We keep getting asked by small hotels and people doing up old studies for a proper old-style brass desk lamp, the sort with a light that rises and falls on an upright. I'd like us to do one, about 1,200 a year. The light should move up and down by at least 300 mm, swing right round, and tip through at least 60 degrees. All of it is set by hand, without tools, and stays put. You should be able to aim the shade one-handed without the base lifting. People will also carry it about one-handed, so keep it under 3 kg.

It lives on crowded desks: no more than 160 mm across at the foot, and never above 650 mm however it's set. It mustn't fall over on a 6 degree slope in any position. Guests are rough. If someone pulls down on the light with 30 N, the height must hold. If they lean 30 N on the edge of the shade at the end of its tilt, nothing should break. Indoors and dry only.

Electrically it's 230 V with a fused BS 1363 plug, and takes an ordinary B22d bayonet bulb, A60 size, up to 40 W. Metal that people touch has to be earthed, and a tug on the flex must not reach the terminals. Use the twisted fabric flex, three cores of 2.8 mm, about 6 mm across the bundle. We're a small brass-fittings works: no plastics moulding, no deep-drawing press, and each lamp is put together by hand at the bench.

---

## What the brief turns into

Three motions need holding: height, swing and tilt. The light hangs well outside a foot of at most 160 mm, so its weight sets the tilt friction and the ballast. The load cases are:

- 30 N down on the light, plus its own weight, at the height clamp.
- 30 N on the shade's far lip, 280 mm from the tilt axis: 30 × 0.28 = 8.4 N m on the tilt stop.
- The same push, 303 mm from the upright: 9.1 N m on the column, if someone holds the base down.
- The whole lamp lifted by its top.

## How the light rises, and where the flex goes

| Choice | Option | Result |
|---|---|---|
| Height | **Sleeve clamped on a fixed rod** | One screw holds height and swing. The user must support the light. |
| | Telescopic column | 300 mm of travel plus 40 mm of overlap puts the pivot at 640 mm; the raised shade goes about 119 mm higher, past 650. |
| | Counterweight in a tube | Balancing 0.5 kg takes 187 mm of brass in a 20 mm bore, and the swing still needs a clamp. |
| Flex | **Straight into the pivot** | No wire in base or rod. |
| | Up through the rod | A 6.4 mm bore leaves no metal at the relief of the M8 foot thread, and a loose loop must still follow the light. |
| Base | **Iron weight under a thin brass shell** | 1.5 kg of iron, lamp 2.8 kg. |
| | Solid brass, same outline | About 300 cm³ or 2.5 kg; the lamp reaches about 3.6 kg. |

The rod is 9.9 mm, with 448 mm free between baluster and finial. The 43 mm sleeve leaves 405 mm of stroke. The rod sits 36 mm deep in the baluster, so a hard sideways push is taken mainly by that socket, not by the foot thread's 6.4 mm relief.

## Clamping the height without marking the rod

An M5 screw with a 16 mm knurled head presses an acetal pad on the rod. At 0.4 N m it gives 0.4 / (0.2 × 0.005) = 400 N. With friction taken low, 0.1 at the pad and 0.15 at the bore, that holds 400 × 0.25 = 100 N, against 35 N needed.

With the screw slack, the overhang cocks the sleeve. At the same 0.15 it sticks only if the load hangs further out than 43 / (2 × 0.15) = 143 mm, and ours hangs at about 115 mm. It can slide down, so the hand supports the arm. Nor would a slack sleeve surely earth the rod. So a bowed strip of phosphor bronze, 42 × 6 × 0.8 mm, lies in a keyway of the sleeve and always presses on the rod. Flattened by 1.1 mm, it gives 48 × 110,000 × 0.256 × 1.1 / 42³ = 20 N, at 20 × 42 / 4 / 0.64 = 330 MPa. That brakes the slider with 20 N × 0.15 × 2 faces = 6 N, against 5 N of weight. The keyway lies clear of the side that the screw clamps. The strip may mark the rod.

## A tilt that holds but can be aimed

Arm, holder, bulb and shade weigh about 0.32 kg, centred 152 mm out: 0.32 × 9.81 × 0.152 = 0.48 N m. That is the least the pivot must hold.

The most comes from lifting the lip. Without switch and plug, 2.7 kg stands on the foot. The base rises at 2.7 × 9.81 × (66 + 22) / (303 + 66) = 6.3 N, which is 6.3 × 0.28 − 0.48 = 1.3 N m at the pivot. I set it to 0.9 N m.

A nut on plain brass would go from slack to locked in a few degrees. Six disc springs in series spread this over one turn for 215 N. At a friction of 0.3 on two faces, 215 × 0.3 × (7.5 + 6.5) mm = 0.9 N m. The washer under the springs is keyed to the journal, so tilting cannot unwind the nut. About half a turn tighter, the nut seats on the washer and locks the tilt.

A bar on the pivot ball swings in a pocket of the knuckle's eye and stops the tilt 45° down and 30° up. At 8.4 N m each end takes 8400 / (2 × 4) = 1050 N on about 3 × 5 mm, or 70 MPa.

The shade is 1 mm aluminium, about 0.14 kg. In brass it would be 0.45 kg and raise the head's moment to about 1.0 N m, which leaves little room below 1.3.

## Flex, earth and bulb

The flex enters the ball from below, on the rod side, through a bush with a 6.4 mm bore and a rounded mouth. It bends about 31° inside the ball and runs through the arm's 7 mm bore. A nylon screw presses a flat saddle onto the cores until the saddle lands on the floor of the bush's window, which bounds the squeeze.

Earth ends at the holder. From there it passes through a bare thread locked by a set screw, then soldered joints, to the arm and ball. Clamped bare faces carry it on to shade and sleeve (the shade's crown must be masked from the enamel, which the model doesn't show yet), and the bronze strip carries it to the rod, which stays unlacquered. Live and neutral wear heat sleeves inside the holder.

## Making 1,200 a year without plastics moulding or deep drawing

| Piece | Material | Process | What it asks of the shape |
|---|---|---|---|
| Base shell | brass C260, 0.8 mm | spun, polished | one thickness, radii of at least 1.6 mm |
| Shade | aluminium 5052, 1 mm | spun in stages on a split mandrel, enamelled | flat crown, rounded beads, rolled rim |
| Weight | cast iron | sand cast, seats machined, painted | taper, 4 mm fillets |
| Felt pad | felt | die cut | plain disc |
| Rod | brass C360 | ends turned, slide ground | thread reliefs |
| Baluster, height screw, thumb nut, screw boss, adapter | brass C360 | turned from bar | coves a tool can enter |
| Sleeve | brass C360 | turned, knurled, milled; reamed and broached after brazing | through bore, closed seats |
| Knuckle | brass C360 | turned, then milled | flat eye, round pocket corners, tenon |
| Pivot ball | brass C360 | turned with its stud, milled, drilled in a jig | stop bar and flats of one width |
| Keyed washer | brass C260 | laser cut, broached | stock thickness |
| Finial | brass CC754S | investment cast, tapped | loop in one plane |
| Arm | brass C260 tube, 10 × 1.5 mm | threaded, bent, stress relieved | one bend radius, straight ends |
| Screw pad, inlet bush | acetal | turned; the bush's window milled | simple round forms |
| Cord saddle | acetal | laser cut, tumbled | plain outline |

Bought: bayonet holder, shade rings, bulb, flex, two-pole cord switch, fused plug, heat sleeving, disc springs, bowed bronze strip, nylon pellet, grip screw and standard fasteners.

## Bench order

1. Braze knuckle and boss into the sleeve; ream the bore, broach its keyway, and tap the boss and the strip's screw hole. Solder arm to ball and adapter to arm, then press the nylon pellet into the stud.
2. Screw the baluster on the rod. Add shell, weight, washers and nut, then glue on the felt.
3. Lay the bronze strip in the sleeve and catch its end with a set screw, thread-locked half a turn clear of a gauge in the bore. Slide on the sleeve, fit the height screw, and lock on the finial.
4. Put bush and saddle on the flex and feed it through ball, arm and adapter. Slip on the heat sleeves, connect and lock the holder, then tighten the cord grip.
5. Put the stud through the eye; add keyed washer, greased springs and thumb nut.
6. Fit backing ring, shade, shade ring, bulb, switch and plug. Test the earth and the insulation.

## Against the brief

- **Foot up to 160 mm:** met, 140 mm.
- **Height up to 650 mm:** met as drawn, but not yet with tolerances. The finial is at 605 mm; the shade reaches about 645 mm, fully raised and tilted up.
- **Under 3 kg:** met, 2.8 kg. Carried by its loop, it puts 2.8 × 9.81 / 17.3 = 1.6 MPa on the rod's upper thread relief.
- **6° slope:** met by calculation. The centre of mass is 22 mm off centre and about 155 mm up, on a 66 mm radius: atan(44 / 155) = 16°.
- **300 mm of rise and fall:** met by calculation. It is 403 mm with the shade angled 36° outwards, but the lip meets the desk after about 335 mm with the shade straight down, and about 305 mm at full down tilt. A rod 55 mm shorter would give only 305 − 55 = 250 mm there. This travel and the 645 mm height each leave only 5 mm to spare, and 0.1 mm at the tilt stop can lift the lip by 0.1 × 250 / 4 = 6 mm. So both ends of the tilt must come a few degrees sooner, which the 75° can spare, and both sizes must be measured on the first lamp.
- **Full swing:** met. With no stop, the flex can be wound round the rod; one that acts after a full turn must be added before release.
- **Set by hand, without tools:** met, with a knurled screw for height and swing and a thumb nut for tilt.
- **60° of tilt:** met, 75°.
- **Height holds 30 N:** met by calculation, 100 N, with the base held down. Friction to be tested, also after weeks of clamping: the acetal pad creeps, and 35 / 0.25 = 140 N must remain. Left free, the lamp tips at about 5 N on the far lip. Even at the brief's limits, 3 kg on a 160 mm foot, it would tip at 3 × 9.81 × (80 − 22) / (303 − 80) = 8 N, so the cure is a much shorter reach, or a foot beyond those limits.
- **Stays put, aimed one-handed:** to be tested. Friction between 0.18 and 0.42 gives 0.54 to 1.26 N m, so the low end barely holds the head and the high end all but lifts the base. The nut then needs adjusting.
- **30 N on the lip:** to be tested. The highest stress worked out is in the arm's root thread: 8100 N mm / 39.4 mm³ = about 205 MPa, so the tube must stay half hard.
- **Bulb and supply:** fit met, with a B22d holder, an A60 bulb that ends 9 mm inside the lip, and a 3 A fuse in the BS 1363 plug. 40 W at 230 V isn't shown yet: the metal shade gets hot with a filament bulb; its temperature is to be tested. If the far lip, where the hand aims it, proves too hot to hold, it must get a thin cork grip, which the model doesn't have.
- **Earthed metal:** to be tested. The sleeve alone is no dependable bond while its screw is slack, so rod and base rely on the bronze strip and its 20 N; no wire runs in rod or base, and the cores are double-insulated.
- **Tug on the flex:** to be tested.

The keyed washer's 0.04 mm of play is about as much as the two pieces vary, so some will need easing by hand.

## An untried earth, a hot shade and an easy topple

The earth through the bronze strip holds up the lamp's release, for people's safety, until it is tested. So does the shade's heat. The easy topple is unsolved too: the client must still choose between less reach and a wider, heavier foot.

design.py (build123d, millimetres) builds the pieces and their assembly, and ends with product, the parts list, where each made piece names the folder of its shop programs. Its other words: bodies: what moves as one, the first standing still; joins: how the copies of a body hold; joints: a tree, each at 0 in the pose drawn; after: joints that move first; holds_by: the pair that keeps a setting, or hand, or load; stops: copies that meet at the end of a range; cables: drawn only; order: each copy with the way it comes from, and how far; show: about six seconds of the product at work; comes_out: pulls right out; yearly: how many are made in a year; spec: the ratings, loads, sizes and flows of such a product; turn: leaves its place by turning. Part 1 of 2:

FILE: design.py
"""Brass rise-and-fall desk lamp with a swan-neck arm and an enamelled bell shade."""
from math import cos, pi, radians, sin, sqrt

from build123d import *


# Turned outlines are (radius, height[, radius of the arc that leads there: + a bead, - a cove]).
# Spun outlines are the mandrel's corners, (radius, depth under the crown[, corner radius]).

# Base
BASE_H = 41
SHELL_T = 0.8
SHELL_HOLE = 8.5
SHELL = [(0, 0), (22, 0, 20), (53, 24.5, 25), (61.7, 27, 1.6), (62, 30.5, 2.4), (69.2, 34.5, 3), (69.2, 38.5)]
FELT_D, FELT_T = 132, 2
WEIGHT_H = BASE_H - SHELL_T - FELT_T
WEIGHT = [(FELT_D / 2, 0), (65.5, 4), (58, 7.5), (49, 11), (18, 35), (14, WEIGHT_H)]  # rough cast, 1.5 clear of the shell
WEIGHT_HOLE, WEIGHT_FILLET = 9, 4
NUT_SEAT_D, NUT_SEAT_Z = 24, 21  # recess for the nut
WASHER_T, LOCK_T, NUT_H = 1.6, 2, 6.8  # ISO 7089, DIN 127 and ISO 4032 for M8

# Column
BALUSTER_H = 57.5
BALUSTER = [(12.5, 0), (11, 3.3, 2), (11, 4), (9, 16.2, -12), (9, 17), (10.2, 35.6, 10), (10.2, 36.4), (6.9, 49.6, -11.5), (6.9, 50.4), (7.6, 50.7),
            (7, 54.7, 2.1), (6, BALUSTER_H, 1.9)]
SOCKET_DEPTH = 36  # the rod's seat in the baluster
BORE = 10  # reamed, in sleeve and baluster
ROD_D, ROD_CHAMFER = BORE - 0.1, 0.3
ROD_FREE = 448  # between baluster and finial
ROD_L = SOCKET_DEPTH + ROD_FREE
FOOT_M, FOOT_P, FOOT_L = 8, 1.25, 53  # lower thread
TOP_M, TOP_P, TOP_L = 6, 1, 10  # upper thread
RELIEF_W, THREAD_DEPTH = 1.5, 0.65  # thread reliefs: floor width, and depth in pitches

# Finial
FINIAL = [(7, 0), (7, 1), (6.2, 2.8, -5), (5.8, 3.8, 0.7), (5.6, 8.5, -9), (6.2, 11, 1.6), (6.8, 13, -4), (4, 28.5, 9.5)]
FINIAL_TAP, FINIAL_DRILL = TOP_L + 2, TOP_L + 5
LOOP_D = 4.4
LOOP_ROOT, LOOP_BELLY, LOOP_SHOULDER, LOOP_BELLY_R = (5, 20), (20, 22), (23, 39), 14
LOOP_FLANK, LOOP_APEX, LOOP_FLANK_R, LOOP_CROWN_R = (17, 43.5), 63.5, 15, 13
LOOP_COLLAR_D, LOOP_COLLAR_L, LOOP_COLLAR_X, LOOP_COLLAR_Z = 7, 3, 9, 21

# Slider
PIVOT_Z, PIVOT_OUT = 453.5, 22.5
SLEEVE_L, SLEEVE_D = 43, 18
COLLAR_D, COLLAR_W, BEAD_W, COLLAR_COVE = 23.5, 7, 1.8, 2.5
KNURL_TEETH, KNURL_W, KNURL_DEPTH, KNURL_SLANT = 60, 0.5, 0.2, 25  # on the collars' beads
BORE_CHAMFER = 0.4
SEAT_X, SEAT_D = 6.4, 12.5  # the knuckle's seat in the sleeve
TENON_L, TENON_W, TENON_H = 10, 5, 1.3  # in a mortise in that seat, it holds the eye upright for brazing
BOSS_SEAT_X, BOSS_SEAT_D, BOSS_L, BOSS_CHAMFER, SCREW_HOLE = 6, 11, 6.5, 0.5, 5.5  # the height screw's boss
BRAZE_GAP = 0.1
SCREW_M, SCREW_P, SCREW_L, SCREW_ANGLE = 5, 0.8, 8, 62  # height screw
SCREW_HEAD = [(4, SCREW_L), (4, 10.5), (7.5, 10.5), (8, 11), (8, 15), (7.5, 15.5)]  # knurled
PAD_D, PAD_T, PAD_STEM_D, PAD_STEM_L, PAD_HOLE = 4, 1.2, 2.5, 2.5, 2.4  # plastic tip of the screw, which spares the rod
STRIP_L, STRIP_W, STRIP_T, STRIP_HOLE = 42, 6, 0.8, 3.4  # bowed bronze strip, which always presses on the rod: it brakes the slider and earths the rod
STRIP_SEAT, STRIP_PLAY, STRIP_ANGLE = 6.5, 0.2, -50  # its keyway in the sleeve, clear of the side that the height screw clamps
EYE_R = 10
EYE_T, EYE_BORE = 9, 8
NECK_L, NECK_WAIST, NECK_BELLY = PIVOT_OUT - SEAT_X, (5.5, 8.4), 13

# Pivot
BALL_R, BALL_FLAT = 10.5, 6.5
TILT_DOWN, TILT_UP = 45, 30
FLATS = 6.5  # across the stop bar and the journal
STOP_R, STOP_H, STOP_FILLET, STOP_PLAY = 7.3, 5, 1.6, 0.2  # both ends of the bar meet the walls of a pocket in the eye
KEY_D, KEY_T, KEY_PLAY = 17, 2.5, 0.04  # keyed washer, on both flats
JOURNAL_D, JOURNAL_L, JOURNAL_CHAMFER = EYE_BORE - 0.05, EYE_T + KEY_T - 0.3, 0.3
DISCS, DISC_D, DISC_BORE, DISC_T, DISC_FREE = 6, 12.5, 6.2, 0.5, 0.85  # DIN 2093 B, stacked in series
DISC_FITTED = (DISC_FREE + DISC_T) / 2  # half their travel: 215 N, one turn of the nut from slack
STUD_M, STUD_P, STUD_L = 6, 1, 22.5
PELLET_D, PELLET_L, PELLET_HOLE, PELLET_Z = 2.5, 2.5, 2.4, 25.5  # nylon pellet in the stud, under the thumb nut: it keeps the nut from creeping
THUMB_H = 10.5
THUMB = [(8, 0), (10, 1.5, 10), (10, 6), (5, THUMB_H, 9)]  # knurled on its rim
RECESS_D, RECESS_DEPTH = 13, 3.5  # it covers the discs; half a turn tighter, at 293 N, the nut seats on the washer and locks the tilt

# Inlet
INLET_DOWN, INLET_OUT = 50, 15  # below level, and away from the sleeve
INLET_D, INLET_PAST = 9, 1.5  # inlet and arm hole both run past the ball's centre, so that no ridge is left between them
BUSH_D, BUSH_L, BUSH_BORE, BUSH_CHAMFER = INLET_D - 0.1, 8.7, 6.4, 0.4
FLANGE_D, FLANGE_T, FLANGE_R, BELL_R = 11, 1.2, 0.8, 1.2  # the bush's rounded lip sits in a countersink, and stands proud of the brass
SADDLE_L, SADDLE_W, SADDLE_T, WINDOW_L = 5, 7, 1, 5.4  # the saddle lies in a window of the bush
GRIP_OFF, GRIP_GAP = 4.4, 0.6  # along the inlet, and out from it to the window's floor, which limits the squeeze on the cores to 15%
GRIP_M, GRIP_P, GRIP_L = 5, 0.8, 6  # the cord grip screw presses the saddle home, and pins the bush by its window

# Arm
ARM_D = 10
ARM_WALL, ARM_P = 1.5, 1
ARM_START, ARM_THREAD = 3, (6.5, 9)  # from the ball's centre; thread at root and tip
ARM_CHAMFER = 0.4  # in both ends of the bore, for the flex
ARM_RISE, ARM_BEND_R = 23, 32
ARM_FEEDS, ARM_BENDS = (35.5, 30.5, 18.5), (35, 112)
HEAD_TILT = 90 + ARM_RISE + ARM_BENDS[0] - ARM_BENDS[1]  # from plumb

# Head, measured along its axis
ADAPTER_H, ADAPTER_L = 7, 14
ADAPTER = [(6.7, 0), (6.7, 1.6, 1.2), (6.9, 5.4, -3.2), (6.9, ADAPTER_H)]
ENTRY_D, ENTRY_P = 12.7, 25.4 / 26  # 1/2 inch x 26 lamp holder entry
MOUTH_D, MOUTH_L = ARM_D + 0.2, 6.5  # plain over the tube, for the solder
CAP_H = 20
CAP = [(7.6, 0), (7.6, 6.5), (12, 12, 6), (15.6, 14.5), (15.6, 17), (15.2, 17.5), (15.2, CAP_H)]
BARREL_M, BARREL_THREAD, BARREL_D, BARREL_L = 28.5, 13.5, 25, 29.5  # 1 1/8 inch x 26 for the shade rings
B22_D, B22_PIN, B22_PIN_Z, B22_PITCH, B22_TURN = 22, 2, 6.5, 12, 25  # B22d bayonet
CONTACT_Z = CAP_H + 15.5
INSERT_Z, INSERT_H, POST_D = 17, 13, 4.5
EARTH_ANGLE, EARTH_Z, EARTH_BOSS = 240, 8, 11.5
EARTH_M, EARTH_L = 2.5, 4.5
SET_M, SET_P, SET_L, SET_Z, SET_BOSS = 3, 0.5, 4, 3.5, 10  # set screw in the back of the holder's entry
HEAT_SLEEVE, HEAT_WALL = [(2, -8), (2, 8), (B22_PITCH / 2, 14), (B22_PITCH / 2, INSERT_Z)], 0.3
RING_D, BACKING_H, RING_THREAD = 35, 1.5, 6  # the crown is clamped between two rings
RING = [(RING_D / 2, 0), (RING_D / 2, 1.5), (15.2, 2), (15.2, 26), (15.8, 27), (15.8, 34)]  # its knurled rim stands where the neck is wide enough for fingers
RING_BORE = 29.2
BULB_D, BULB_L, BULB_CAP, BULB_PAD = 60, 105, 25, 1  # A60
SHADE_T, SHADE_HOLE = 1, 29  # hole for a B22 holder
SHADE = [(0, 0), (23.2, 0, 2.5), (23.5, 20, 27), (32.6, 31.5, 4), (29.6, 39.3, 2), (55.5, 55, 38), (60.7, 107, 45),
         (79.3, 127.4, 1.6), (82.8, 125.6, 1.6), (80.2, 122.7, 1.6), (78.3, 124.5)]  # ends in the rolled rim

# Flex: three double-insulated, braided cores of 0.75 mm2, twisted, and the line in which they hang from the ball
CORE_D, FLEX_LAY = 2.8, 48
FLEX = [(-11, -17, 436), (-10, -20, 420), (-2, -25, 382), (11, -30, 352), (19, -38, 313), (18, -46, 274), (19, -54, 236), (28, -63, 192), (46, -72, 155), (61, -82, 116)]
SWITCH_AT, SWITCH_SIZE, ROCKER_SIZE, ROCKER_Z, ROCKER_THROW = (170, -125, 0), (74, 30, 21), (18, 12), 17.5, 16
PLUG_AT, PLUG_SIZE = (280, -125, 0), (48, 53, 22)
PLUG_SLEEVE = 9  # insulation on the live and neutral pins

UP = (Align.CENTER, Align.CENTER, Align.MIN)
DOWN = (Align.CENTER, Align.CENTER, Align.MAX)


def outline(points):
    """Lines and arcs through the points of a turned outline."""
    with BuildLine() as line:
        for a, b in zip(points, points[1:]):
            if len(b) == 3:
                RadiusArc(a[:2], b[:2], -b[2])
            else:
                Line(a[:2], b)
    return line.line


def turned(points):
    """The solid inside a turned outline, about z."""
    closed = list(points)
    if points[0][0] > 0:
        closed.insert(0, (0, points[0][1]))
    if points[-1][0] > 0:
        closed.append((0, points[-1][1]))
    with BuildPart() as body:
        with BuildSketch(Plane.XZ):
            make_face(outline([*closed, closed[0]]).edges())
        revolve(axis=Axis.Z)
    return body.part


def mandrel(corners):
    """The inside of a spinning."""
    with BuildLine() as line:
        FilletPolyline([c[:2] for c in corners], radius=[c[2] for c in corners[1:-1]])
    return line.wire()


def spun(corners, wall, hole):
    """A spinning, with its crown on z = 0 and its mouth toward +z."""
    with BuildPart() as shell:
        with BuildSketch(Plane.XZ):
            make_face(mandrel(corners).offset_2d(wall, side=Side.RIGHT).edges())
        revolve(axis=Axis.Z)
        Cylinder(hole / 2, 4 * wall, mode=Mode.SUBTRACT)
    return shell.part


def threaded_end(d, pitch, length):
    """A threaded end from its tip at z = 0 to its shoulder, with chamfer and relief."""
    r, root = d / 2, d / 2 - round(THREAD_DEPTH * pitch, 2)
    return [(root, 0), (r, r - root), (r, length - RELIEF_W - (r - root)), (root, length - RELIEF_W), (root, length)]


def radial(angle, distance, centre=(0, 0, 0)):
    """A plane square to a radius of the pivot, looking outward."""
    way = Vector(cos(radians(angle)), -sin(radians(angle)), 0)
    return Plane(way * distance + centre, x_dir=(0, 0, 1), z_dir=way)


def make_base_shell():
    return spun(SHELL, SHELL_T, SHELL_HOLE)


def weight_casting():
    with BuildPart() as casting:
        with BuildSketch(Plane.XZ):
            Polygon((0, 0), *WEIGHT, (0, WEIGHT_H), align=None)
            fillet([v for v in vertices() if v.X > 0 and 0 < v.Y < WEIGHT_H], WEIGHT_FILLET)
        revolve(axis=Axis.Z)
    return casting.part


def make_weight():
    with BuildPart() as weight:
        add(weight_casting())
        Cylinder(NUT_SEAT_D / 2, NUT_SEAT_Z, align=UP, mode=Mode.SUBTRACT)
        Hole(WEIGHT_HOLE / 2)
    return weight.part


def make_felt_pad():
    with BuildPart() as pad:
        Cylinder(FELT_D / 2, FELT_T, align=UP)
    return pad.part


def make_baluster():
    with BuildPart() as baluster:
        add(turned(BALUSTER))
        Hole(FOOT_M / 2)
        with Locations((0, 0, BALUSTER_H)):
            Hole(BORE / 2, SOCKET_DEPTH)
    return baluster.part


ROD_FOOT = [(r, z - FOOT_L) for r, z in threaded_end(FOOT_M, FOOT_P, FOOT_L)]
ROD_TOP = [(r, ROD_L + TOP_L - z) for r, z in threaded_end(TOP_M, TOP_P, TOP_L)[::-1]]


def make_rod():
    with BuildPart() as rod:
        Cylinder(ROD_D / 2, ROD_L, align=UP)
        chamfer(edges().filter_by(GeomType.CIRCLE), ROD_CHAMFER)
        add([turned(ROD_FOOT), turned(ROD_TOP)])
    return rod.part


def finial_casting():
    with BuildPart() as finial:
        add(turned(FINIAL))
        left = [(-x, z) for x, z in (LOOP_FLANK, LOOP_SHOULDER, LOOP_BELLY, LOOP_ROOT)]
        with BuildLine(Plane.XZ) as path:
            FilletPolyline(LOOP_ROOT, LOOP_BELLY, LOOP_SHOULDER, radius=LOOP_BELLY_R)
            FilletPolyline(LOOP_SHOULDER, LOOP_FLANK, (0, LOOP_APEX), *left[:2], radius=[LOOP_FLANK_R, LOOP_CROWN_R, LOOP_FLANK_R])
            FilletPolyline(*left[1:], radius=LOOP_BELLY_R)
        with BuildSketch(path.wire() ^ 0):
            Circle(LOOP_D / 2)
        sweep(path=path.wire(), transition=Transition.RIGHT)
        with Locations(*[(side * LOOP_COLLAR_X, 0, LOOP_COLLAR_Z) for side in (-1, 1)]):
            Cylinder(LOOP_COLLAR_D / 2, LOOP_COLLAR_L, rotation=(0, 90, 0))
    return finial.part


def make_finial():
    with BuildPart() as finial:
        add(finial_casting())
        Cylinder(TOP_M / 2, FINIAL_TAP, align=UP, mode=Mode.SUBTRACT)
        Cylinder((TOP_M - TOP_P) / 2, FINIAL_DRILL, align=UP, mode=Mode.SUBTRACT)
    return finial.part


def collar(z):
    """Two knurled beads with a cove between them."""
    r = COLLAR_D / 2
    return [(r - 0.4, z), (r, z + 0.4, 0.4), (r, z + BEAD_W), (r, z + COLLAR_W - BEAD_W, -COLLAR_COVE), (r, z + COLLAR_W - 0.4), (r - 0.4, z + COLLAR_W, 0.4)]


COLLAR_Z = SLEEVE_L / 2 - COLLAR_W
SLEEVE = [*collar(-SLEEVE_L / 2), (SLEEVE_D / 2, -COLLAR_Z), (SLEEVE_D / 2, COLLAR_Z), *collar(COLLAR_Z)]
BEADS = [side * (COLLAR_Z + z) for side in (1, -1) for z in (BEAD_W / 2, COLLAR_W - BEAD_W / 2)]
SCREW_WAY = Vector(cos(radians(SCREW_ANGLE)), sin(radians(SCREW_ANGLE)), 0)
STRIP_SCREW = Plane(Rot(Z=STRIP_ANGLE) * Pos(Z=-COLLAR_Z - COLLAR_W / 2) * Rot(Y=90))  # in the lower collar's cove


def tenon(play=0):
    return SlotOverall(TENON_L + play, TENON_W + play, mode=Mode.PRIVATE)


def make_sleeve():
    with BuildPart() as sleeve:
        add(turned(SLEEVE))
        Hole(BORE / 2)
        chamfer(faces(Select.LAST).filter_by(GeomType.CYLINDER).edges().filter_by(GeomType.CIRCLE), BORE_CHAMFER)
        for way, d, start in ((Vector(-1, 0, 0), SEAT_D, SEAT_X), (SCREW_WAY, BOSS_SEAT_D, BOSS_SEAT_X), (SCREW_WAY, SCREW_HOLE, 0)):
            with Locations(Plane(way * start, z_dir=way)):
                Cylinder(d / 2, SLEEVE_D, align=UP, mode=Mode.SUBTRACT)
        with BuildSketch(Plane.ZY):
            add(tenon(BRAZE_GAP))
        extrude(amount=SEAT_X, mode=Mode.SUBTRACT)
        with Locations(Rot(Z=STRIP_ANGLE)):
            Box(STRIP_SEAT, STRIP_W + STRIP_PLAY, 2 * SLEEVE_L, align=(Align.MIN, Align.CENTER, Align.CENTER), mode=Mode.SUBTRACT)
        with Locations(STRIP_SCREW):
            Cylinder(SET_M / 2, SLEEVE_D, align=UP, mode=Mode.SUBTRACT)
        with Locations(*[(0, 0, z) for z in BEADS]), PolarLocations(COLLAR_D / 2, KNURL_TEETH):
            Box(2 * KNURL_DEPTH, KNURL_W, 1.5 * BEAD_W, rotation=(-KNURL_SLANT, 0, 0), mode=Mode.SUBTRACT)
    return sleeve.part


BOSS_R = (BOSS_SEAT_D - BRAZE_GAP) / 2
BOSS = [(BOSS_R, 0), (BOSS_R, BOSS_L - BOSS_CHAMFER), (BOSS_R - BOSS_CHAMFER, BOSS_L)]


def make_screw_boss():
    with BuildPart() as boss:
        add(turned(BOSS))
        Hole(SCREW_M / 2)
    return boss.part


HEIGHT_SCREW = [*threaded_end(SCREW_M, SCREW_P, SCREW_L), *SCREW_HEAD]


def make_height_screw():
    with BuildPart() as screw:
        add(turned(HEIGHT_SCREW))
        Cylinder(PAD_HOLE / 2, PAD_STEM_L + 0.5, align=UP, mode=Mode.SUBTRACT)
    return screw.part


PAD = [(PAD_D / 2, -PAD_T), (PAD_D / 2, 0), (PAD_STEM_D / 2, 0), (PAD_STEM_D / 2, PAD_STEM_L - 0.3), (PAD_STEM_D / 2 - 0.2, PAD_STEM_L)]


def make_screw_pad():
    return turned(PAD)


NECK_R = (SEAT_D - BRAZE_GAP) / 2
KNUCKLE = [(0, -EYE_R), (EYE_R, 0, EYE_R), (*NECK_WAIST, EYE_R), (NECK_WAIST[0], EYE_R), (NECK_R, NECK_BELLY, 6), (NECK_R, NECK_L)]
POCKET_R, POCKET_DEPTH = STOP_R + STOP_PLAY, STOP_H + STOP_PLAY
SWING, MID_SWING = TILT_DOWN + TILT_UP, (TILT_DOWN - TILT_UP) / 2


def stop_bar():
    with BuildSketch(mode=Mode.PRIVATE) as bar:
        Circle(STOP_R)
        Rectangle(FLATS, 2 * BALL_R, mode=Mode.INTERSECT)
        fillet(vertices(), STOP_FILLET)
    return bar.sketch


def stop_pocket():
    """The room that the bar sweeps: a circle less two wedges, whose flanks stop the tilt."""
    across, along = EYE_R * cos(radians(SWING / 2)), EYE_R * sin(radians(SWING / 2))
    with BuildSketch(mode=Mode.PRIVATE) as pocket:
        Circle(POCKET_R)
        with PolarLocations(FLATS / 2 / cos(radians(SWING / 2)), 2, MID_SWING):
            Polygon((0, 0), (along, -across), (along, across), align=None, mode=Mode.SUBTRACT)
        fillet(vertices().sort_by_distance((0, 0, 0))[2:], STOP_FILLET)
    return pocket.sketch


def make_knuckle():
    """The neck runs along x, and the pivot along z; the ball bears on the upper face."""
    with BuildPart() as knuckle:
        add(turned(KNUCKLE), rotation=(0, 90, 0))
        with BuildSketch(Plane.YZ.offset(NECK_L)):
            add(tenon())
        extrude(amount=TENON_H)
        with Locations((0, 0, EYE_T), (0, 0, -EYE_T)):
            Box(2 * EYE_R, 2 * EYE_R, EYE_T, mode=Mode.SUBTRACT)
        Hole(EYE_BORE / 2)
        with BuildSketch(Plane.XY.offset(EYE_T / 2)):
            add(stop_pocket())
        extrude(amount=-POCKET_DEPTH, mode=Mode.SUBTRACT)
    return knuckle.part


STOP_END, JOURNAL_END, STUD_END = BALL_FLAT + STOP_H, BALL_FLAT + JOURNAL_L, BALL_FLAT + STUD_L
STUD = [(r, STUD_END - z) for r, z in threaded_end(STUD_M, STUD_P, STUD_L - JOURNAL_L)[::-1]]
BALL = [(0, -BALL_R), (BALL_R, 0, BALL_R), (sqrt(BALL_R**2 - BALL_FLAT**2), BALL_FLAT, BALL_R), (STOP_R, BALL_FLAT), (STOP_R, STOP_END), (JOURNAL_D / 2, STOP_END),
        (JOURNAL_D / 2, JOURNAL_END - JOURNAL_CHAMFER), (JOURNAL_D / 2 - JOURNAL_CHAMFER, JOURNAL_END), (STUD_M / 2, JOURNAL_END), *STUD[-2:]]
ARM_ANGLE = 180 - ARM_RISE
BUSH_SEAT = sqrt(BALL_R**2 - FLANGE_D**2 / 4)
INLET = Plane(Rot(Z=INLET_DOWN) * Rot(Y=90 + INLET_OUT) * Rot(Z=-90))
GRIP_FLOOR = Plane(INLET.location * Pos(Z=GRIP_OFF) * Rot(Y=90))
PELLET_FLOOR = radial(180, STUD_M / 2 - PELLET_L, (0, 0, PELLET_Z))

def make_pivot_ball():
    with BuildPart() as ball:
        add(turned(BALL))
        with BuildSketch(Plane.XY.offset(BALL_FLAT)):  # one cut shapes the stop bar and the journal's flats
            Circle(BALL_R)
            add(stop_bar(), mode=Mode.SUBTRACT)
        extrude(amount=JOURNAL_L, mode=Mode.SUBTRACT)
        for floor, d in ((radial(ARM_ANGLE, ARM_START - 1.5 * ARM_P), ARM_D), (radial(ARM_ANGLE, -INLET_PAST), ARM_D - ARM_P),
                         (INLET.offset(-INLET_PAST), INLET_D), (GRIP_FLOOR, GRIP_M), (PELLET_FLOOR, PELLET_HOLE)):
            with Locations(floor):
                Cylinder(d / 2, 2 * BALL_R, align=UP, mode=Mode.SUBTRACT)
        with Locations(INLET.offset(BUSH_SEAT - FLANGE_D / 2)):
            Cone(0, BALL_R, BALL_R, align=UP, mode=Mode.SUBTRACT)
    return ball.part


BUSH = [(BUSH_D / 2 - 0.2, -BUSH_L), (BUSH_D / 2, BUSH_CHAMFER - BUSH_L), (BUSH_D / 2, (BUSH_D - FLANGE_D) / 2), (FLANGE_D / 2, 0),
        (FLANGE_D / 2, FLANGE_T - FLANGE_R), (FLANGE_D / 2 - FLANGE_R, FLANGE_T, FLANGE_R)]
BUSH_WAY = [(BUSH_BORE / 2 + BUSH_CHAMFER, -BUSH_L), (BUSH_BORE / 2, BUSH_CHAMFER - BUSH_L), (BUSH_BORE / 2, FLANGE_T - BELL_R), (BUSH_BORE / 2 + BELL_R, FLANGE_T, -BELL_R)]
WINDOW_Z = GRIP_OFF - BUSH_SEAT


def make_inlet_bush():
    with BuildPart() as bush:
        add(turned(BUSH))
        add(turned(BUSH_WAY), mode=Mode.SUBTRACT)
        with Locations((GRIP_GAP + BUSH_D / 2, 0, WINDOW_Z)):
            Box(BUSH_D, FLANGE_D, WINDOW_L, mode=Mode.SUBTRACT)
    return bush.part

def make_cord_saddle():
    with BuildPart() as saddle:
        Box(SADDLE_L, SADDLE_W, SADDLE_T, align=UP)
    return saddle.part


KEY_HOLE, KEY_FILLET = (FLATS + KEY_PLAY, EYE_BORE + 0.1), 0.5


def make_keyed_washer():
    with BuildPart() as washer:
        with BuildSketch():
            Circle(KEY_D / 2)
            RectangleRounded(*KEY_HOLE, KEY_FILLET, mode=Mode.SUBTRACT)
        extrude(amount=KEY_T)
    return washer.part


def make_thumb_nut():
    with BuildPart() as nut:
        add(turned(THUMB))
        Hole(STUD_M / 2)
        Cylinder(RECESS_D / 2, RECESS_DEPTH, align=UP, mode=Mode.SUBTRACT)
    return nut.part


def arm_path():
    """The tube's centre line, about the ball's centre."""
    way = Vector(cos(radians(ARM_ANGLE)), sin(radians(ARM_ANGLE)))
    with BuildLine() as path:
        run = PolarLine(way * ARM_START, ARM_FEEDS[0], ARM_ANGLE)
        for turn, feed in ((-ARM_BENDS[0], ARM_FEEDS[1]), (ARM_BENDS[1], ARM_FEEDS[2])):
            bend = JernArc(run @ 1, run % 1, ARM_BEND_R, turn)
            run = Line(bend @ 1, bend @ 1 + (bend % 1) * feed)
    return path.wire()


def tube(path, d, wall):
    with BuildPart() as part:
        with BuildSketch(path ^ 0):
            Circle(d / 2)
            Circle(d / 2 - wall, mode=Mode.SUBTRACT)
        sweep(path=path)
    return part.part


def make_arm():
    with BuildPart() as arm:
        add(tube(arm_path(), ARM_D, ARM_WALL))
        chamfer([end.inner_wires()[0].edge() for end in faces().filter_by(GeomType.PLANE)], ARM_CHAMFER)
    return arm.part


SPIGOT = [(r, ADAPTER_L - z) for r, z in threaded_end(ENTRY_D, ENTRY_P, ADAPTER_L - ADAPTER_H)[::-1]]


def make_adapter():
    with BuildPart() as adapter:
        add(turned([*ADAPTER, *SPIGOT]))
        Hole(ARM_D / 2)
        Cylinder(MOUTH_D / 2, MOUTH_L, align=UP, mode=Mode.SUBTRACT)
    return adapter.part


def make_shade():
    return spun(SHADE, SHADE_T, SHADE_HOLE)


# Bought parts, without their inner springs, clamps, fuse and filaments

def ring(outside, bore, height):
    with BuildPart() as part:
        Cylinder(outside / 2, height, align=UP)
        Hole(bore / 2)
    return part.part


def make_washer():
    return ring(16, 8.4, WASHER_T)


def make_lock_washer():
    with BuildPart() as washer:
        add(ring(14.8, 8.8, LOCK_T))
        with Locations((6, 0, LOCK_T / 2)):
            Box(6, 0.5, 4 * LOCK_T, rotation=(30, 0, 0), mode=Mode.SUBTRACT)
    return washer.part


def make_nut():
    with BuildPart() as nut:
        with BuildSketch():
            RegularPolygon(13 / 2, 6, major_radius=False)
            Circle(FOOT_M / 2, mode=Mode.SUBTRACT)
        extrude(amount=NUT_H)
    return nut.part


def make_disc_spring():
    with BuildPart() as disc:
        with BuildSketch(Plane.XZ):
            Polygon((DISC_D / 2, 0), (DISC_D / 2, DISC_T), (DISC_BORE / 2, DISC_FITTED), (DISC_BORE / 2, DISC_FITTED - DISC_T), align=None)
        revolve(axis=Axis.Z)
    return disc.part


def make_earth_strip():
    """As it sits in the sleeve, with its ends on the keyway's floor and its belly on the rod."""
    belly, end = ROD_D / 2, STRIP_SEAT - STRIP_T
    inside = [(end, -STRIP_L / 2), (belly, -STRIP_W / 2), (belly, STRIP_W / 2), (end, STRIP_L / 2)]
    with BuildPart() as strip:
        with BuildSketch(Plane.XZ):
            Polygon(*inside, *[(r + STRIP_T, z) for r, z in inside[::-1]], align=None)
        extrude(amount=STRIP_W / 2, both=True)
        with Locations((0, 0, -COLLAR_Z - COLLAR_W / 2)):
            Cylinder(STRIP_HOLE / 2, 2 * BORE, rotation=(0, 90, 0), mode=Mode.SUBTRACT)
    return strip.part


def make_lock_pellet():
    return turned([(PELLET_D / 2, 0), (PELLET_D / 2, PELLET_L - 0.3), (0, PELLET_L, STUD_M / 2)])


def heat_sleeve_path():
    with BuildLine(Plane.YZ) as path:
        FilletPolyline(HEAT_SLEEVE, radius=4)
    return path.wire()


def make_heat_sleeve():
    return tube(heat_sleeve_path(), CORE_D, HEAT_WALL)


def make_cord_grip_screw():
    with BuildPart() as screw:
        Cylinder(GRIP_M / 2, GRIP_L, align=DOWN)
        Box(GRIP_M, 0.6, 2.5, mode=Mode.SUBTRACT)
    return screw.part


EARTH = Plane((0, 0, EARTH_Z), z_dir=(cos(radians(EARTH_ANGLE)), sin(radians(EARTH_ANGLE)), 0))
SET = Plane((0, 0, SET_Z), z_dir=(0, 1, 0))
PIN_Z = CONTACT_Z + B22_PIN_Z
POSTS = [(0, side * B22_PITCH / 2, INSERT_Z) for side in (-1, 1)]


def make_lamp_holder():
    """Cap with its earth terminal, union ring and slotted barrel."""
    mouth, step, bore = CAP_H + BARREL_L, CAP_H + BARREL_THREAD, B22_D / 2 + 0.2
    with BuildPart() as holder:
        add(turned([*CAP, (BARREL_M / 2, CAP_H), (BARREL_M / 2, step), (BARREL_D / 2, step), (BARREL_D / 2, mouth)]))
        for place, d, length in ((EARTH, EARTH_M, EARTH_BOSS), (SET, SET_M, SET_BOSS)):
            with Locations(place):
                Cylinder(3, length, align=UP)
                Cylinder(d / 2, length, align=UP, mode=Mode.SUBTRACT)
        add(turned([(ENTRY_D / 2, 0), (ENTRY_D / 2, 9), (bore, 13), (bore, mouth)]), mode=Mode.SUBTRACT)
        for turn in (0, B22_TURN / 2):  # the bayonet slots
            with Locations((0, 0, PIN_Z)):
                Box(BARREL_M, B22_PIN + 1.4, B22_PIN + 0.1, rotation=(0, 0, turn), mode=Mode.SUBTRACT)
        with Locations((0, 0, PIN_Z - B22_PIN)):
            Box(BARREL_M, B22_PIN + 1, BARREL_L, rotation=(0, 0, B22_TURN), align=UP, mode=Mode.SUBTRACT)
    return holder.part


def make_earth_screw():
    with BuildPart() as screw:
        Cylinder(EARTH_M / 2, EARTH_L, align=DOWN)
        Cylinder(2.25, 1.8, align=UP)
        with Locations((0, 0, 1.8)):
            Box(5, 0.6, 1.6, mode=Mode.SUBTRACT)
    return screw.part


def make_set_screw():
    with BuildPart() as screw:
        Cylinder(SET_M / 2, SET_L, align=DOWN)
        chamfer(edges().group_by(Axis.Z)[0], SET_P)
        with BuildSketch():
            RegularPolygon(SET_M / 4, 6, major_radius=False)
        extrude(amount=-SET_L / 2, mode=Mode.SUBTRACT)
    return screw.part


def make_holder_insert():
    with BuildPart() as insert:
        with Locations((0, 0, INSERT_Z)):
            Cylinder(B22_D / 2 + 0.2, INSERT_H, align=UP)
        with Locations(*POSTS):
            Hole(POST_D / 2)
    return insert.part


def make_holder_terminal():
    """A terminal post with its sprung plunger, pushed in by the bulb."""
    return turned([(POST_D / 2, 0), (POST_D / 2, INSERT_H), (1.7, INSERT_H), (1.7, CONTACT_Z - INSERT_Z)])


def make_backing_ring():
    return ring(RING_D, BARREL_M, BACKING_H)


def make_shade_ring():
    with BuildPart() as part:
        add(turned(RING))
        Hole(BARREL_M / 2)
        with Locations((0, 0, RING_THREAD)):
            Cylinder(RING_BORE / 2, RING[-1][1], align=UP, mode=Mode.SUBTRACT)
    return part.part


def make_bulb_cap():
    with BuildPart() as cap:
        with Locations((0, 0, B22_PIN_Z)):
            Cylinder(B22_PIN / 2, B22_D + 5, rotation=(0, 90, 0))
        with Locations((0, 0, BULB_PAD)):
            Cylinder(B22_D / 2, BULB_CAP - BULB_PAD, align=UP)
        Hole(B22_D / 2 - 1)
    return cap.part


def make_bulb_contact():
    return turned([(POST_D / 2, 0), (POST_D / 2, BULB_PAD)])


def make_bulb():
    r, neck = BULB_D / 2, B22_D / 2 - 1
    return turned([(neck, BULB_PAD), (neck, BULB_CAP), (14, 32, 12), (23, 56, -45), (r, BULB_L - r, r), (0, BULB_L, r)])


def make_cord_switch():
    with BuildPart() as switch:
        Box(*SWITCH_SIZE, align=UP)
        fillet(edges().filter_by(Axis.Z), 11)
        fillet(edges().group_by(Axis.Z)[-1], 4)
        with Locations((0, 0, ROCKER_Z)):
            Box(ROCKER_SIZE[0] + 2, ROCKER_SIZE[1] + 0.4, 10, mode=Mode.SUBTRACT)
            Cylinder(1.05, ROCKER_SIZE[1] + 3, rotation=(90, 0, 0), mode=Mode.SUBTRACT)
    return switch.part


def make_switch_rocker():
    with BuildPart() as rocker:
        with Locations((0, 0, 1.5)):
            Box(*ROCKER_SIZE, 6)
        fillet(edges().filter_by(Axis.Y), 2)
        Cylinder(1, ROCKER_SIZE[1] + 2.5, rotation=(90, 0, 0))
    return rocker.part


PLUG_PINS = {"live": (-10, 11.1), "neutral": (-10, -11.1), "earth": (12.2, 0)}  # BS 1363


def make_plug_pins():
    """Each runs down into the plug, to its terminal."""
    with BuildPart() as pins:
        with Locations(*PLUG_PINS.values()):
            Cylinder(1.4, PLUG_SIZE[2])
        with Locations(*[(*PLUG_PINS[name], PLUG_SLEEVE) for name in ("live", "neutral")]):
            Box(4, 6.35, 17.7 - PLUG_SLEEVE, align=UP)
        with Locations(PLUG_PINS["earth"]):
            Box(8, 4, 22.7, align=UP)
    return pins.part


def make_plug():
    """BS 1363, lying on its back."""
    with BuildPart() as plug:
        with BuildSketch():
            Trapezoid(PLUG_SIZE[1], PLUG_SIZE[0], 82, rotation=-90)
            fillet(vertices(), 9)
        extrude(amount=PLUG_SIZE[2])
        with Locations((0, 0, PLUG_SIZE[2])):
            with Locations(PLUG_PINS["live"], PLUG_PINS["neutral"]):
                Box(4, 6.35, PLUG_SLEEVE, align=UP)
            add(make_plug_pins(), mode=Mode.SUBTRACT)
    return plug.part


# Places
ROD_Z = BASE_H + BALUSTER_H - SOCKET_DEPTH
NUT_Z = FELT_T + NUT_SEAT_Z
LIFT_UP = ROD_Z + ROD_L - PIVOT_Z - SLEEVE_L / 2
LIFT_DOWN = ROD_FREE - SLEEVE_L - LIFT_UP
PIVOT = Vector(-PIVOT_OUT, 0, PIVOT_Z)
BALL_AT = Pos(PIVOT - (0, EYE_T / 2 + BALL_FLAT, 0)) * Rot(X=-90)
BUSH_AT = BALL_AT * INLET.offset(BUSH_SEAT).location
SADDLE_AT = BALL_AT * GRIP_FLOOR.offset(GRIP_GAP).location
GRIP_AT = SADDLE_AT * Pos(Z=SADDLE_T + GRIP_L)
PELLET_AT = BALL_AT * PELLET_FLOOR.location
KEY_AT = BALL_AT * Pos(Z=BALL_FLAT + EYE_T)
DISCS_AT = [KEY_AT * Pos(Z=KEY_T + (k + k % 2) * DISC_FITTED) * Rot(X=180 * k) for k in range(DISCS)]
THUMB_AT = KEY_AT * Pos(Z=KEY_T + DISCS * DISC_FITTED - RECESS_DEPTH)
ARM_AT = BALL_AT * Rot(X=180)
ARM_PATH = arm_path().moved(ARM_AT)
HEAD_AT = Pos(ARM_PATH @ 1) * Rot(Y=180 + HEAD_TILT) * Pos(Z=-ADAPTER_L)
HOLDER_AT = HEAD_AT * Pos(Z=ADAPTER_H)
EARTH_AT = HOLDER_AT * EARTH.offset(EARTH_BOSS).location
SET_AT = HOLDER_AT * SET.offset(ENTRY_D / 2 + SET_L).location
HEAT_AT = [HOLDER_AT * Rot(Z=turn) for turn in (180, 0)]
SHADE_AT = HOLDER_AT * Pos(Z=CAP_H + BACKING_H + SHADE_T)
BULB_AT = HOLDER_AT * Pos(Z=CONTACT_Z)
BOSS_AT = Plane(Vector(0, 0, PIVOT_Z) + SCREW_WAY * BOSS_SEAT_X, z_dir=SCREW_WAY).location
SCREW_AT = Plane(Vector(0, 0, PIVOT_Z) + SCREW_WAY * (ROD_D / 2 + PAD_T), z_dir=SCREW_WAY).location
STRIP_AT = Pos(Z=PIVOT_Z) * Rot(Z=STRIP_ANGLE)
STRIP_SCREW_AT = Pos(Z=PIVOT_Z) * STRIP_SCREW.offset(BORE / 2 + SET_P / 2 + SET_L).location  # half a turn clear of the bore
ROCKER_AT = Pos(SWITCH_AT) * Pos(Z=ROCKER_Z)

if __name__ == "__main__":
    disc, heat_sleeve, terminal, contact = make_disc_spring(), make_heat_sleeve(), make_holder_terminal(), make_bulb_contact()
    set_screw = make_set_screw()
    assembly = Compound(children=[
        Location() * make_felt_pad(),  # Felt pad-1
        Pos(Z=FELT_T) * make_weight(),  # Weight-1
        Pos(Z=BASE_H - SHELL_T) * Rot(X=180) * make_base_shell(),  # Base shell-1
        Pos(Z=NUT_Z - WASHER_T) * make_washer(),  # Washer-1
        Pos(Z=NUT_Z - WASHER_T - LOCK_T) * make_lock_washer(),  # Lock washer-1
        Pos(Z=NUT_Z - WASHER_T - LOCK_T - NUT_H) * make_nut(),  # Nut-1
        Pos(Z=BASE_H) * make_baluster(),  # Baluster-1
        Pos(Z=ROD_Z) * make_rod(),  # Rod-1
        Pos(Z=ROD_Z + ROD_L) * make_finial(),  # Finial-1
        Pos(Z=PIVOT_Z) * make_sleeve(),  # Sleeve-1
        BOSS_AT * make_screw_boss(),  # Screw boss-1
        SCREW_AT * make_height_screw(),  # Height screw-1
        SCREW_AT * make_screw_pad(),  # Screw pad-1
        STRIP_AT * make_earth_strip(),  # Earth strip-1
        Pos(PIVOT) * Rot(X=90) * make_knuckle(),  # Knuckle-1
        BALL_AT * make_pivot_ball(),  # Pivot ball-1
        PELLET_AT * make_lock_pellet(),  # Lock pellet-1
        BUSH_AT * make_inlet_bush(),  # Inlet bush-1
        SADDLE_AT * make_cord_saddle(),  # Cord saddle-1
        GRIP_AT * make_cord_grip_screw(),  # Cord grip screw-1
        KEY_AT * make_keyed_washer(),  # Keyed washer-1
        *[place * disc for place in DISCS_AT],  # Disc spring
        THUMB_AT * make_thumb_nut(),  # Thumb nut-1
        ARM_AT * make_arm(),  # Arm-1
        *[place * heat_sleeve for place in HEAT_AT],  # Heat sleeve
        HEAD_AT * make_adapter(),  # Adapter-1
        HOLDER_AT * make_lamp_holder(),  # Lamp holder-1
        EARTH_AT * make_earth_screw(),  # Earth terminal screw-1
        *[place * set_screw for place in (SET_AT, STRIP_SCREW_AT)],  # Set screw
        HOLDER_AT * make_holder_insert(),  # Holder insert-1
        *[HOLDER_AT * Pos(post) * terminal for post in POSTS],  # Holder terminal
        HOLDER_AT * Pos(Z=CAP_H) * make_backing_ring(),  # Backing ring-1
        SHADE_AT * make_shade(),  # Shade-1
        SHADE_AT * make_shade_ring(),  # Shade ring-1
        BULB_AT * make_bulb_cap(),  # Bulb cap-1
        *[BULB_AT * Pos(post[:2]) * contact for post in POSTS],  # Bulb contact
        BULB_AT * make_bulb(),  # Bulb-1
        Pos(SWITCH_AT) * make_cord_switch(),  # Cord switch-1
        ROCKER_AT * Rot(Y=-ROCKER_THROW / 2) * make_switch_rocker(),  # Switch rocker-1
        Pos(PLUG_AT) * make_plug(),  # Plug-1
        Pos(PLUG_AT) * Pos(Z=PLUG_SIZE[2]) * make_plug_pins(),  # Plug pins-1
    ])


def point(place, *at):
    return list((place * Pos(*at)).position)


def axis(place):
    return list(Plane(place).z_dir)


def thread(male, d, pitch, start, end):
    return {"male": male, "d": d, "pitch": pitch, "from": list(start), "to": list(end)}


def made(folder, material, finish="brass", **more):
    return {"folder": folder, "material": material, "finish": finish, **more}


def strand(body, path, k):
    """The k-th of three cores that are twisted round a path, in steps of a quarter turn."""
    count, points = round(4 * path.length / FLEX_LAY), []
    for i in range(count + 1):
        at, way = path @ (i / count), path % (i / count)
        out = way.cross(Vector(0, 1, 0)).normalized().rotate(Axis((0, 0, 0), way), 120 * k + 90 * i) * (CORE_D / sqrt(3))
        points.append([body, list(at + out), list((way + way.cross(out) * (2 * pi / FLEX_LAY)).normalized())])
    return points

def flex():
    """From the plug through switch, ball and arm to the holder. The switch breaks live and neutral; earth runs through."""
    switch, half = Vector(SWITCH_AT) + (0, 0, SWITCH_SIZE[2] / 2), Vector(SWITCH_SIZE[0] / 2, 0, 0)
    lead = Edge.make_line(Vector(PLUG_AT) + (-PLUG_SIZE[0] / 2, 0, PLUG_SIZE[2] / 2), switch + half)
    hanging = Edge.make_spline([Vector(p) for p in [*FLEX[::-1], point(BUSH_AT, 0, 0, FLANGE_T)]])
    inward = -Plane(BUSH_AT).z_dir
    tails = [[["head", point(place, 0, *p), HEAD_WAY] for p in HEAT_SLEEVE] for place in HEAT_AT]
    tails.append([["head", point(HOLDER_AT, -2, 0, ADAPTER_L - ADAPTER_H), HEAD_WAY], ["head", point(EARTH_AT, 0, 0, -EARTH_L), axis(EARTH_AT)]])
    for k, (colour, tail, pin) in enumerate(zip(("brown", "blue", "green and yellow"), tails, PLUG_PINS.values())):
        first = [["frame", point(Pos(PLUG_AT), *pin, PLUG_SIZE[2] / 2), [-1, 0, 0]], *strand("frame", lead, k)]
        *hung, (_, mouth, _) = strand("slider", hanging, k)  # it goes up and down with the slider
        second = [strand("frame", Edge.make_line(switch - half, switch - 2 * half), k)[0], *hung,
                  *[["head", list(Vector(mouth) + inward * depth), list(inward)] for depth in (0, BUSH_L)], *strand("head", ARM_PATH, k)[:-2], *tail]
        for run in [first, second] if k < 2 else [first + second]:
            yield {"d": CORE_D, "finish": f"#7a4a2e fabric over {colour} pvc", "through": run}


HEAD_WAY = axis(HEAD_AT)
HOLDER = "lamp holder B22d, brass, 1/2 inch entry with locking hole, with earth terminal, 250 V 2 A"
BULB = "lamp bulb A60 B22d, clear filament LED 6 W, 806 lm, 230 V"
HOLDER_PARTS = ["Lamp holder-1", "Earth terminal screw-1", "Holder insert-1", "Holder terminal-1", "Holder terminal-2"]
BULB_PARTS = ["Bulb cap-1", "Bulb contact-1", "Bulb contact-2", "Bulb-1"]
DISC_STACK = [f"Disc spring-{k + 1}" for k in range(DISCS)]
SWITCH = "torpedo cord switch with cord clamps, two-pole, earth through, 250 V 2 A"
PLUG = "mains plug BS 1363, earthed, with 3 A fuse"

product = {
    "name": "Brass rise-and-fall desk lamp",
    "yearly": 1200,
    "pieces": {
        "Base shell": made("base_shell", "brass C260"),
        "Weight": made("weight", "cast iron", "black paint"),
        "Felt pad": made("felt_pad", "felt", "#1c1a16 felt"),
        "Baluster": made("baluster", "brass C360", threads=[thread(False, FOOT_M, FOOT_P, (0, 0, 0), (0, 0, BALUSTER_H - SOCKET_DEPTH))]),
        "Rod": made("rod", "brass C360", threads=[thread(True, FOOT_M, FOOT_P, (0, 0, -FOOT_L), (0, 0, 0)), thread(True, TOP_M, TOP_P, (0, 0, ROD_L + TOP_L), (0, 0, ROD_L))]),
        "Finial": made("finial", "brass CC754S", threads=[thread(False, TOP_M, TOP_P, (0, 0, 0), (0, 0, FINIAL_TAP))]),
        "Sleeve": made("sleeve", "brass C360", threads=[
            thread(False, SET_M, SET_P, STRIP_SCREW.offset(COLLAR_D / 2 - 1).origin, STRIP_SCREW.offset(STRIP_SEAT).origin)]),
        "Screw boss": made("screw_boss", "brass C360", threads=[thread(False, SCREW_M, SCREW_P, (0, 0, BOSS_L), (0, 0, 0))]),
        "Height screw": made("height_screw", "brass C360", threads=[thread(True, SCREW_M, SCREW_P, (0, 0, 0), (0, 0, SCREW_L))]),
        "Screw pad": made("screw_pad", "acetal (POM)", "black plastic"),
        "Knuckle": made("knuckle", "brass C360"),
        "Pivot ball": made("pivot_ball", "brass C360", threads=[
            thread(True, STUD_M, STUD_P, (0, 0, STUD_END), (0, 0, JOURNAL_END)),
            thread(False, ARM_D, ARM_P, radial(ARM_ANGLE, BALL_R).origin, radial(ARM_ANGLE, ARM_START - 1.5 * ARM_P).origin),
            thread(False, GRIP_M, GRIP_P, GRIP_FLOOR.offset(sqrt(BALL_R**2 - GRIP_OFF**2)).origin, GRIP_FLOOR.offset(INLET_D / 2).origin)]),
        "Inlet bush": made("inlet_bush", "acetal (POM)", "black plastic"),
        "Cord saddle": made("cord_saddle", "acetal (POM)", "black plastic"),
        "Keyed washer": made("keyed_washer", "brass C260"),
        "Thumb nut": made("thumb_nut", "brass C360", threads=[thread(False, STUD_M, STUD_P, (0, 0, RECESS_DEPTH), (0, 0, THUMB_H))]),
        "Arm": made("arm", "brass C260", threads=[
            thread(True, ARM_D, ARM_P, arm_path() @ end, arm_path() @ end + (arm_path() % end) * length) for end, length in ((0, ARM_THREAD[0]), (1, -ARM_THREAD[1]))]),
        "Adapter": made("adapter", "brass C360", "#4a4234 brass", threads=[
            thread(False, ARM_D, ARM_P, (0, 0, ADAPTER_L), (0, 0, MOUTH_L)), thread(True, ENTRY_D, ENTRY_P, (0, 0, ADAPTER_L), (0, 0, ADAPTER_H))]),
        "Shade": made("shade", "aluminium 5052-H32", "#1b1d20 paint", inside="#dccb9a paint"),
        "Washer": {"bought": "ISO7089 M8"},
        "Lock washer": {"bought": "spring lock washer M8, DIN 127 B, 8.1 x 14.8 x 2", "material": "zinc steel", "finish": "zinc steel", "grams": 1.6},
        "Nut": {"bought": "ISO4032 M8"},
        "Earth strip": {"bought": "flat spring 42 x 6 x 0.8, phosphor bronze, bowed 1.85, with 3.4 hole", "material": "phosphor bronze", "finish": "brass", "grams": 1.7},

        "Disc spring": {"bought": "disc spring DIN 2093 B, 12.5 x 6.2 x 0.5, 293 N", "material": "spring steel 51CrV4", "finish": "blackened steel", "grams": 0.36},
        "Lock pellet": {"bought": "thread locking pellet 2.5 x 2.5, nylon", "material": "PA6", "finish": "white plastic", "grams": 0.02},
        "Heat sleeve": {"bought": "heat-resisting sleeving 2.2 x 0.3, silicone-coated glass braid, 200 C, cut to length", "material": "silicone", "finish": "white rubber", "grams": 0.1},
        "Cord grip screw": {"bought": "cord grip screw M5x6, slotted, nylon", "material": "PA6", "finish": "black plastic", "grams": 0.1,
                            "threads": [thread(True, GRIP_M, GRIP_P, (0, 0, 0), (0, 0, -GRIP_L))]},
        "Lamp holder": {"bought": HOLDER, "material": "brass", "finish": "brass", "grams": 38, "threads": [
            thread(False, ENTRY_D, ENTRY_P, (0, 0, 0), (0, 0, 9)), thread(True, BARREL_M, ENTRY_P, (0, 0, CAP_H + BARREL_THREAD), (0, 0, CAP_H)),
            thread(False, SET_M, SET_P, SET.offset(SET_BOSS).origin, SET.offset(ENTRY_D / 2).origin)]},
        "Set screw": {"bought": "ISO4026 M3x4"},  # one locks the holder on the adapter, bare metal to bare metal, which earths arm and ball; one keeps the earth strip in the sleeve
        "Earth terminal screw": {"bought": HOLDER, "material": "brass", "finish": "brass", "grams": 0.4},
        "Holder insert": {"bought": HOLDER, "material": "porcelain", "finish": "white ceramic", "grams": 11},
        "Holder terminal": {"bought": HOLDER, "material": "brass", "finish": "brass", "grams": 2},
        "Backing ring": {"bought": "thin shade ring for a B22 holder, brass", "material": "brass", "finish": "brass", "grams": 4,
                         "threads": [thread(False, BARREL_M, ENTRY_P, (0, 0, 0), (0, 0, BACKING_H))]},
        "Shade ring": {"bought": "deep shade ring for a B22 holder, brass, with knurled skirt", "material": "brass", "finish": "brass", "grams": 25,
                       "threads": [thread(False, BARREL_M, ENTRY_P, (0, 0, 0), (0, 0, RING_THREAD))]},
        "Bulb cap": {"bought": BULB, "material": "brass, nickel-plated", "finish": "nickel", "grams": 8},
        "Bulb contact": {"bought": BULB, "material": "brass, tinned", "finish": "nickel", "grams": 0.1},
        "Bulb": {"bought": BULB, "material": "glass", "finish": "clear", "grams": 24},
        "Cord switch": {"bought": SWITCH, "material": "PC", "finish": "black plastic", "grams": 20},
        "Switch rocker": {"bought": SWITCH, "material": "PC", "finish": "black plastic", "grams": 2},
        "Plug": {"bought": PLUG, "material": "bakelite", "finish": "black plastic", "grams": 30},
        "Plug pins": {"bought": PLUG, "material": "brass", "finish": "brass", "grams": 15},
    },
    "bodies": {
        "frame": ["Rod-1"],
        "slider": ["Sleeve-1", "Knuckle-1", "Screw boss-1", "Earth strip-1", "Set screw-2"],
        "height screw": ["Height screw-1", "Screw pad-1"],
        "head": ["Pivot ball-1", "Lock pellet-1", "Inlet bush-1", "Cord saddle-1", "Cord grip screw-1", "Keyed washer-1", *DISC_STACK, "Arm-1", "Adapter-1",
                 "Heat sleeve-1", "Heat sleeve-2", *HOLDER_PARTS, "Set screw-1", "Backing ring-1", "Shade-1", "Shade ring-1", *BULB_PARTS],
        "thumb nut": ["Thumb nut-1"],
        "rocker": ["Switch rocker-1"],
    },
    "joins": [
        ["Felt pad-1", "Weight-1", "glue"],
        ["Knuckle-1", "Sleeve-1", "solder"],  # silver brazed by torch
        ["Screw boss-1", "Sleeve-1", "solder"],  # silver brazed in the same heat
        ["Set screw-2", "Sleeve-1", "glue"],  # thread lock keeps it clear of the rod
        ["Arm-1", "Pivot ball-1", "solder"],  # six turns of lamp thread; soft solder locks them, in a jig that lays the bends square to the stud
        ["Adapter-1", "Arm-1", "solder"],  # seven turns and a plain socket, soft soldered
        ["Finial-1", "Rod-1", "glue"],  # screwed tight, with thread lock
        ["Screw pad-1", "Height screw-1", "press"],
        ["Lock pellet-1", "Pivot ball-1", "press"],
    ],
    "joints": [
        # The sleeve swings right round the rod. It comes down to the baluster only with the head raised: the shade meets the desk 2 mm before as drawn, and 97 mm before at full tilt
        {"name": "lift", "type": "turn-slide", "on": "frame", "moves": "slider", "at": [0, 0, PIVOT_Z], "axis": [0, 0, 1], "range": [-LIFT_DOWN, LIFT_UP],
         "after": {"clamp": 180, "tilt": 10}, "holds_by": ["Screw pad-1", "Rod-1"]},
        {"name": "clamp", "type": "screw", "on": "slider", "moves": "height screw", "at": point(SCREW_AT), "axis": axis(SCREW_AT), "pitch": SCREW_P, "range": [0, 10 * 360],
         "comes_out": True},
        {"name": "tilt", "type": "hinge", "on": "slider", "moves": "head", "at": list(PIVOT), "axis": [0, 1, 0], "range": [-TILT_DOWN, TILT_UP],
         "holds_by": ["Pivot ball-1", "Knuckle-1"]},  # the discs clamp the eye between ball and keyed washer: 0.9 N m, twice what the head needs, and less than lifts the base
        {"name": "friction", "type": "screw", "on": "head", "moves": "thumb nut", "at": point(THUMB_AT), "axis": [0, 1, 0], "pitch": STUD_P, "range": [0, 7 * 360],
         "comes_out": True},
        {"name": "switch", "type": "hinge", "on": "frame", "moves": "rocker", "at": point(ROCKER_AT), "axis": [0, 1, 0], "range": [0, ROCKER_THROW]},
    ],
    "stops": [
        {"joint": "lift.slide", "at": LIFT_UP, "between": ["Sleeve-1", "Finial-1"]},
        {"joint": "lift.slide", "at": -LIFT_DOWN, "between": ["Sleeve-1", "Baluster-1"]},
        {"joint": "tilt", "at": TILT_UP, "between": ["Pivot ball-1", "Knuckle-1"]},
        {"joint": "tilt", "at": -TILT_DOWN, "between": ["Pivot ball-1", "Knuckle-1"]},
    ],
    "cables": list(flex()),
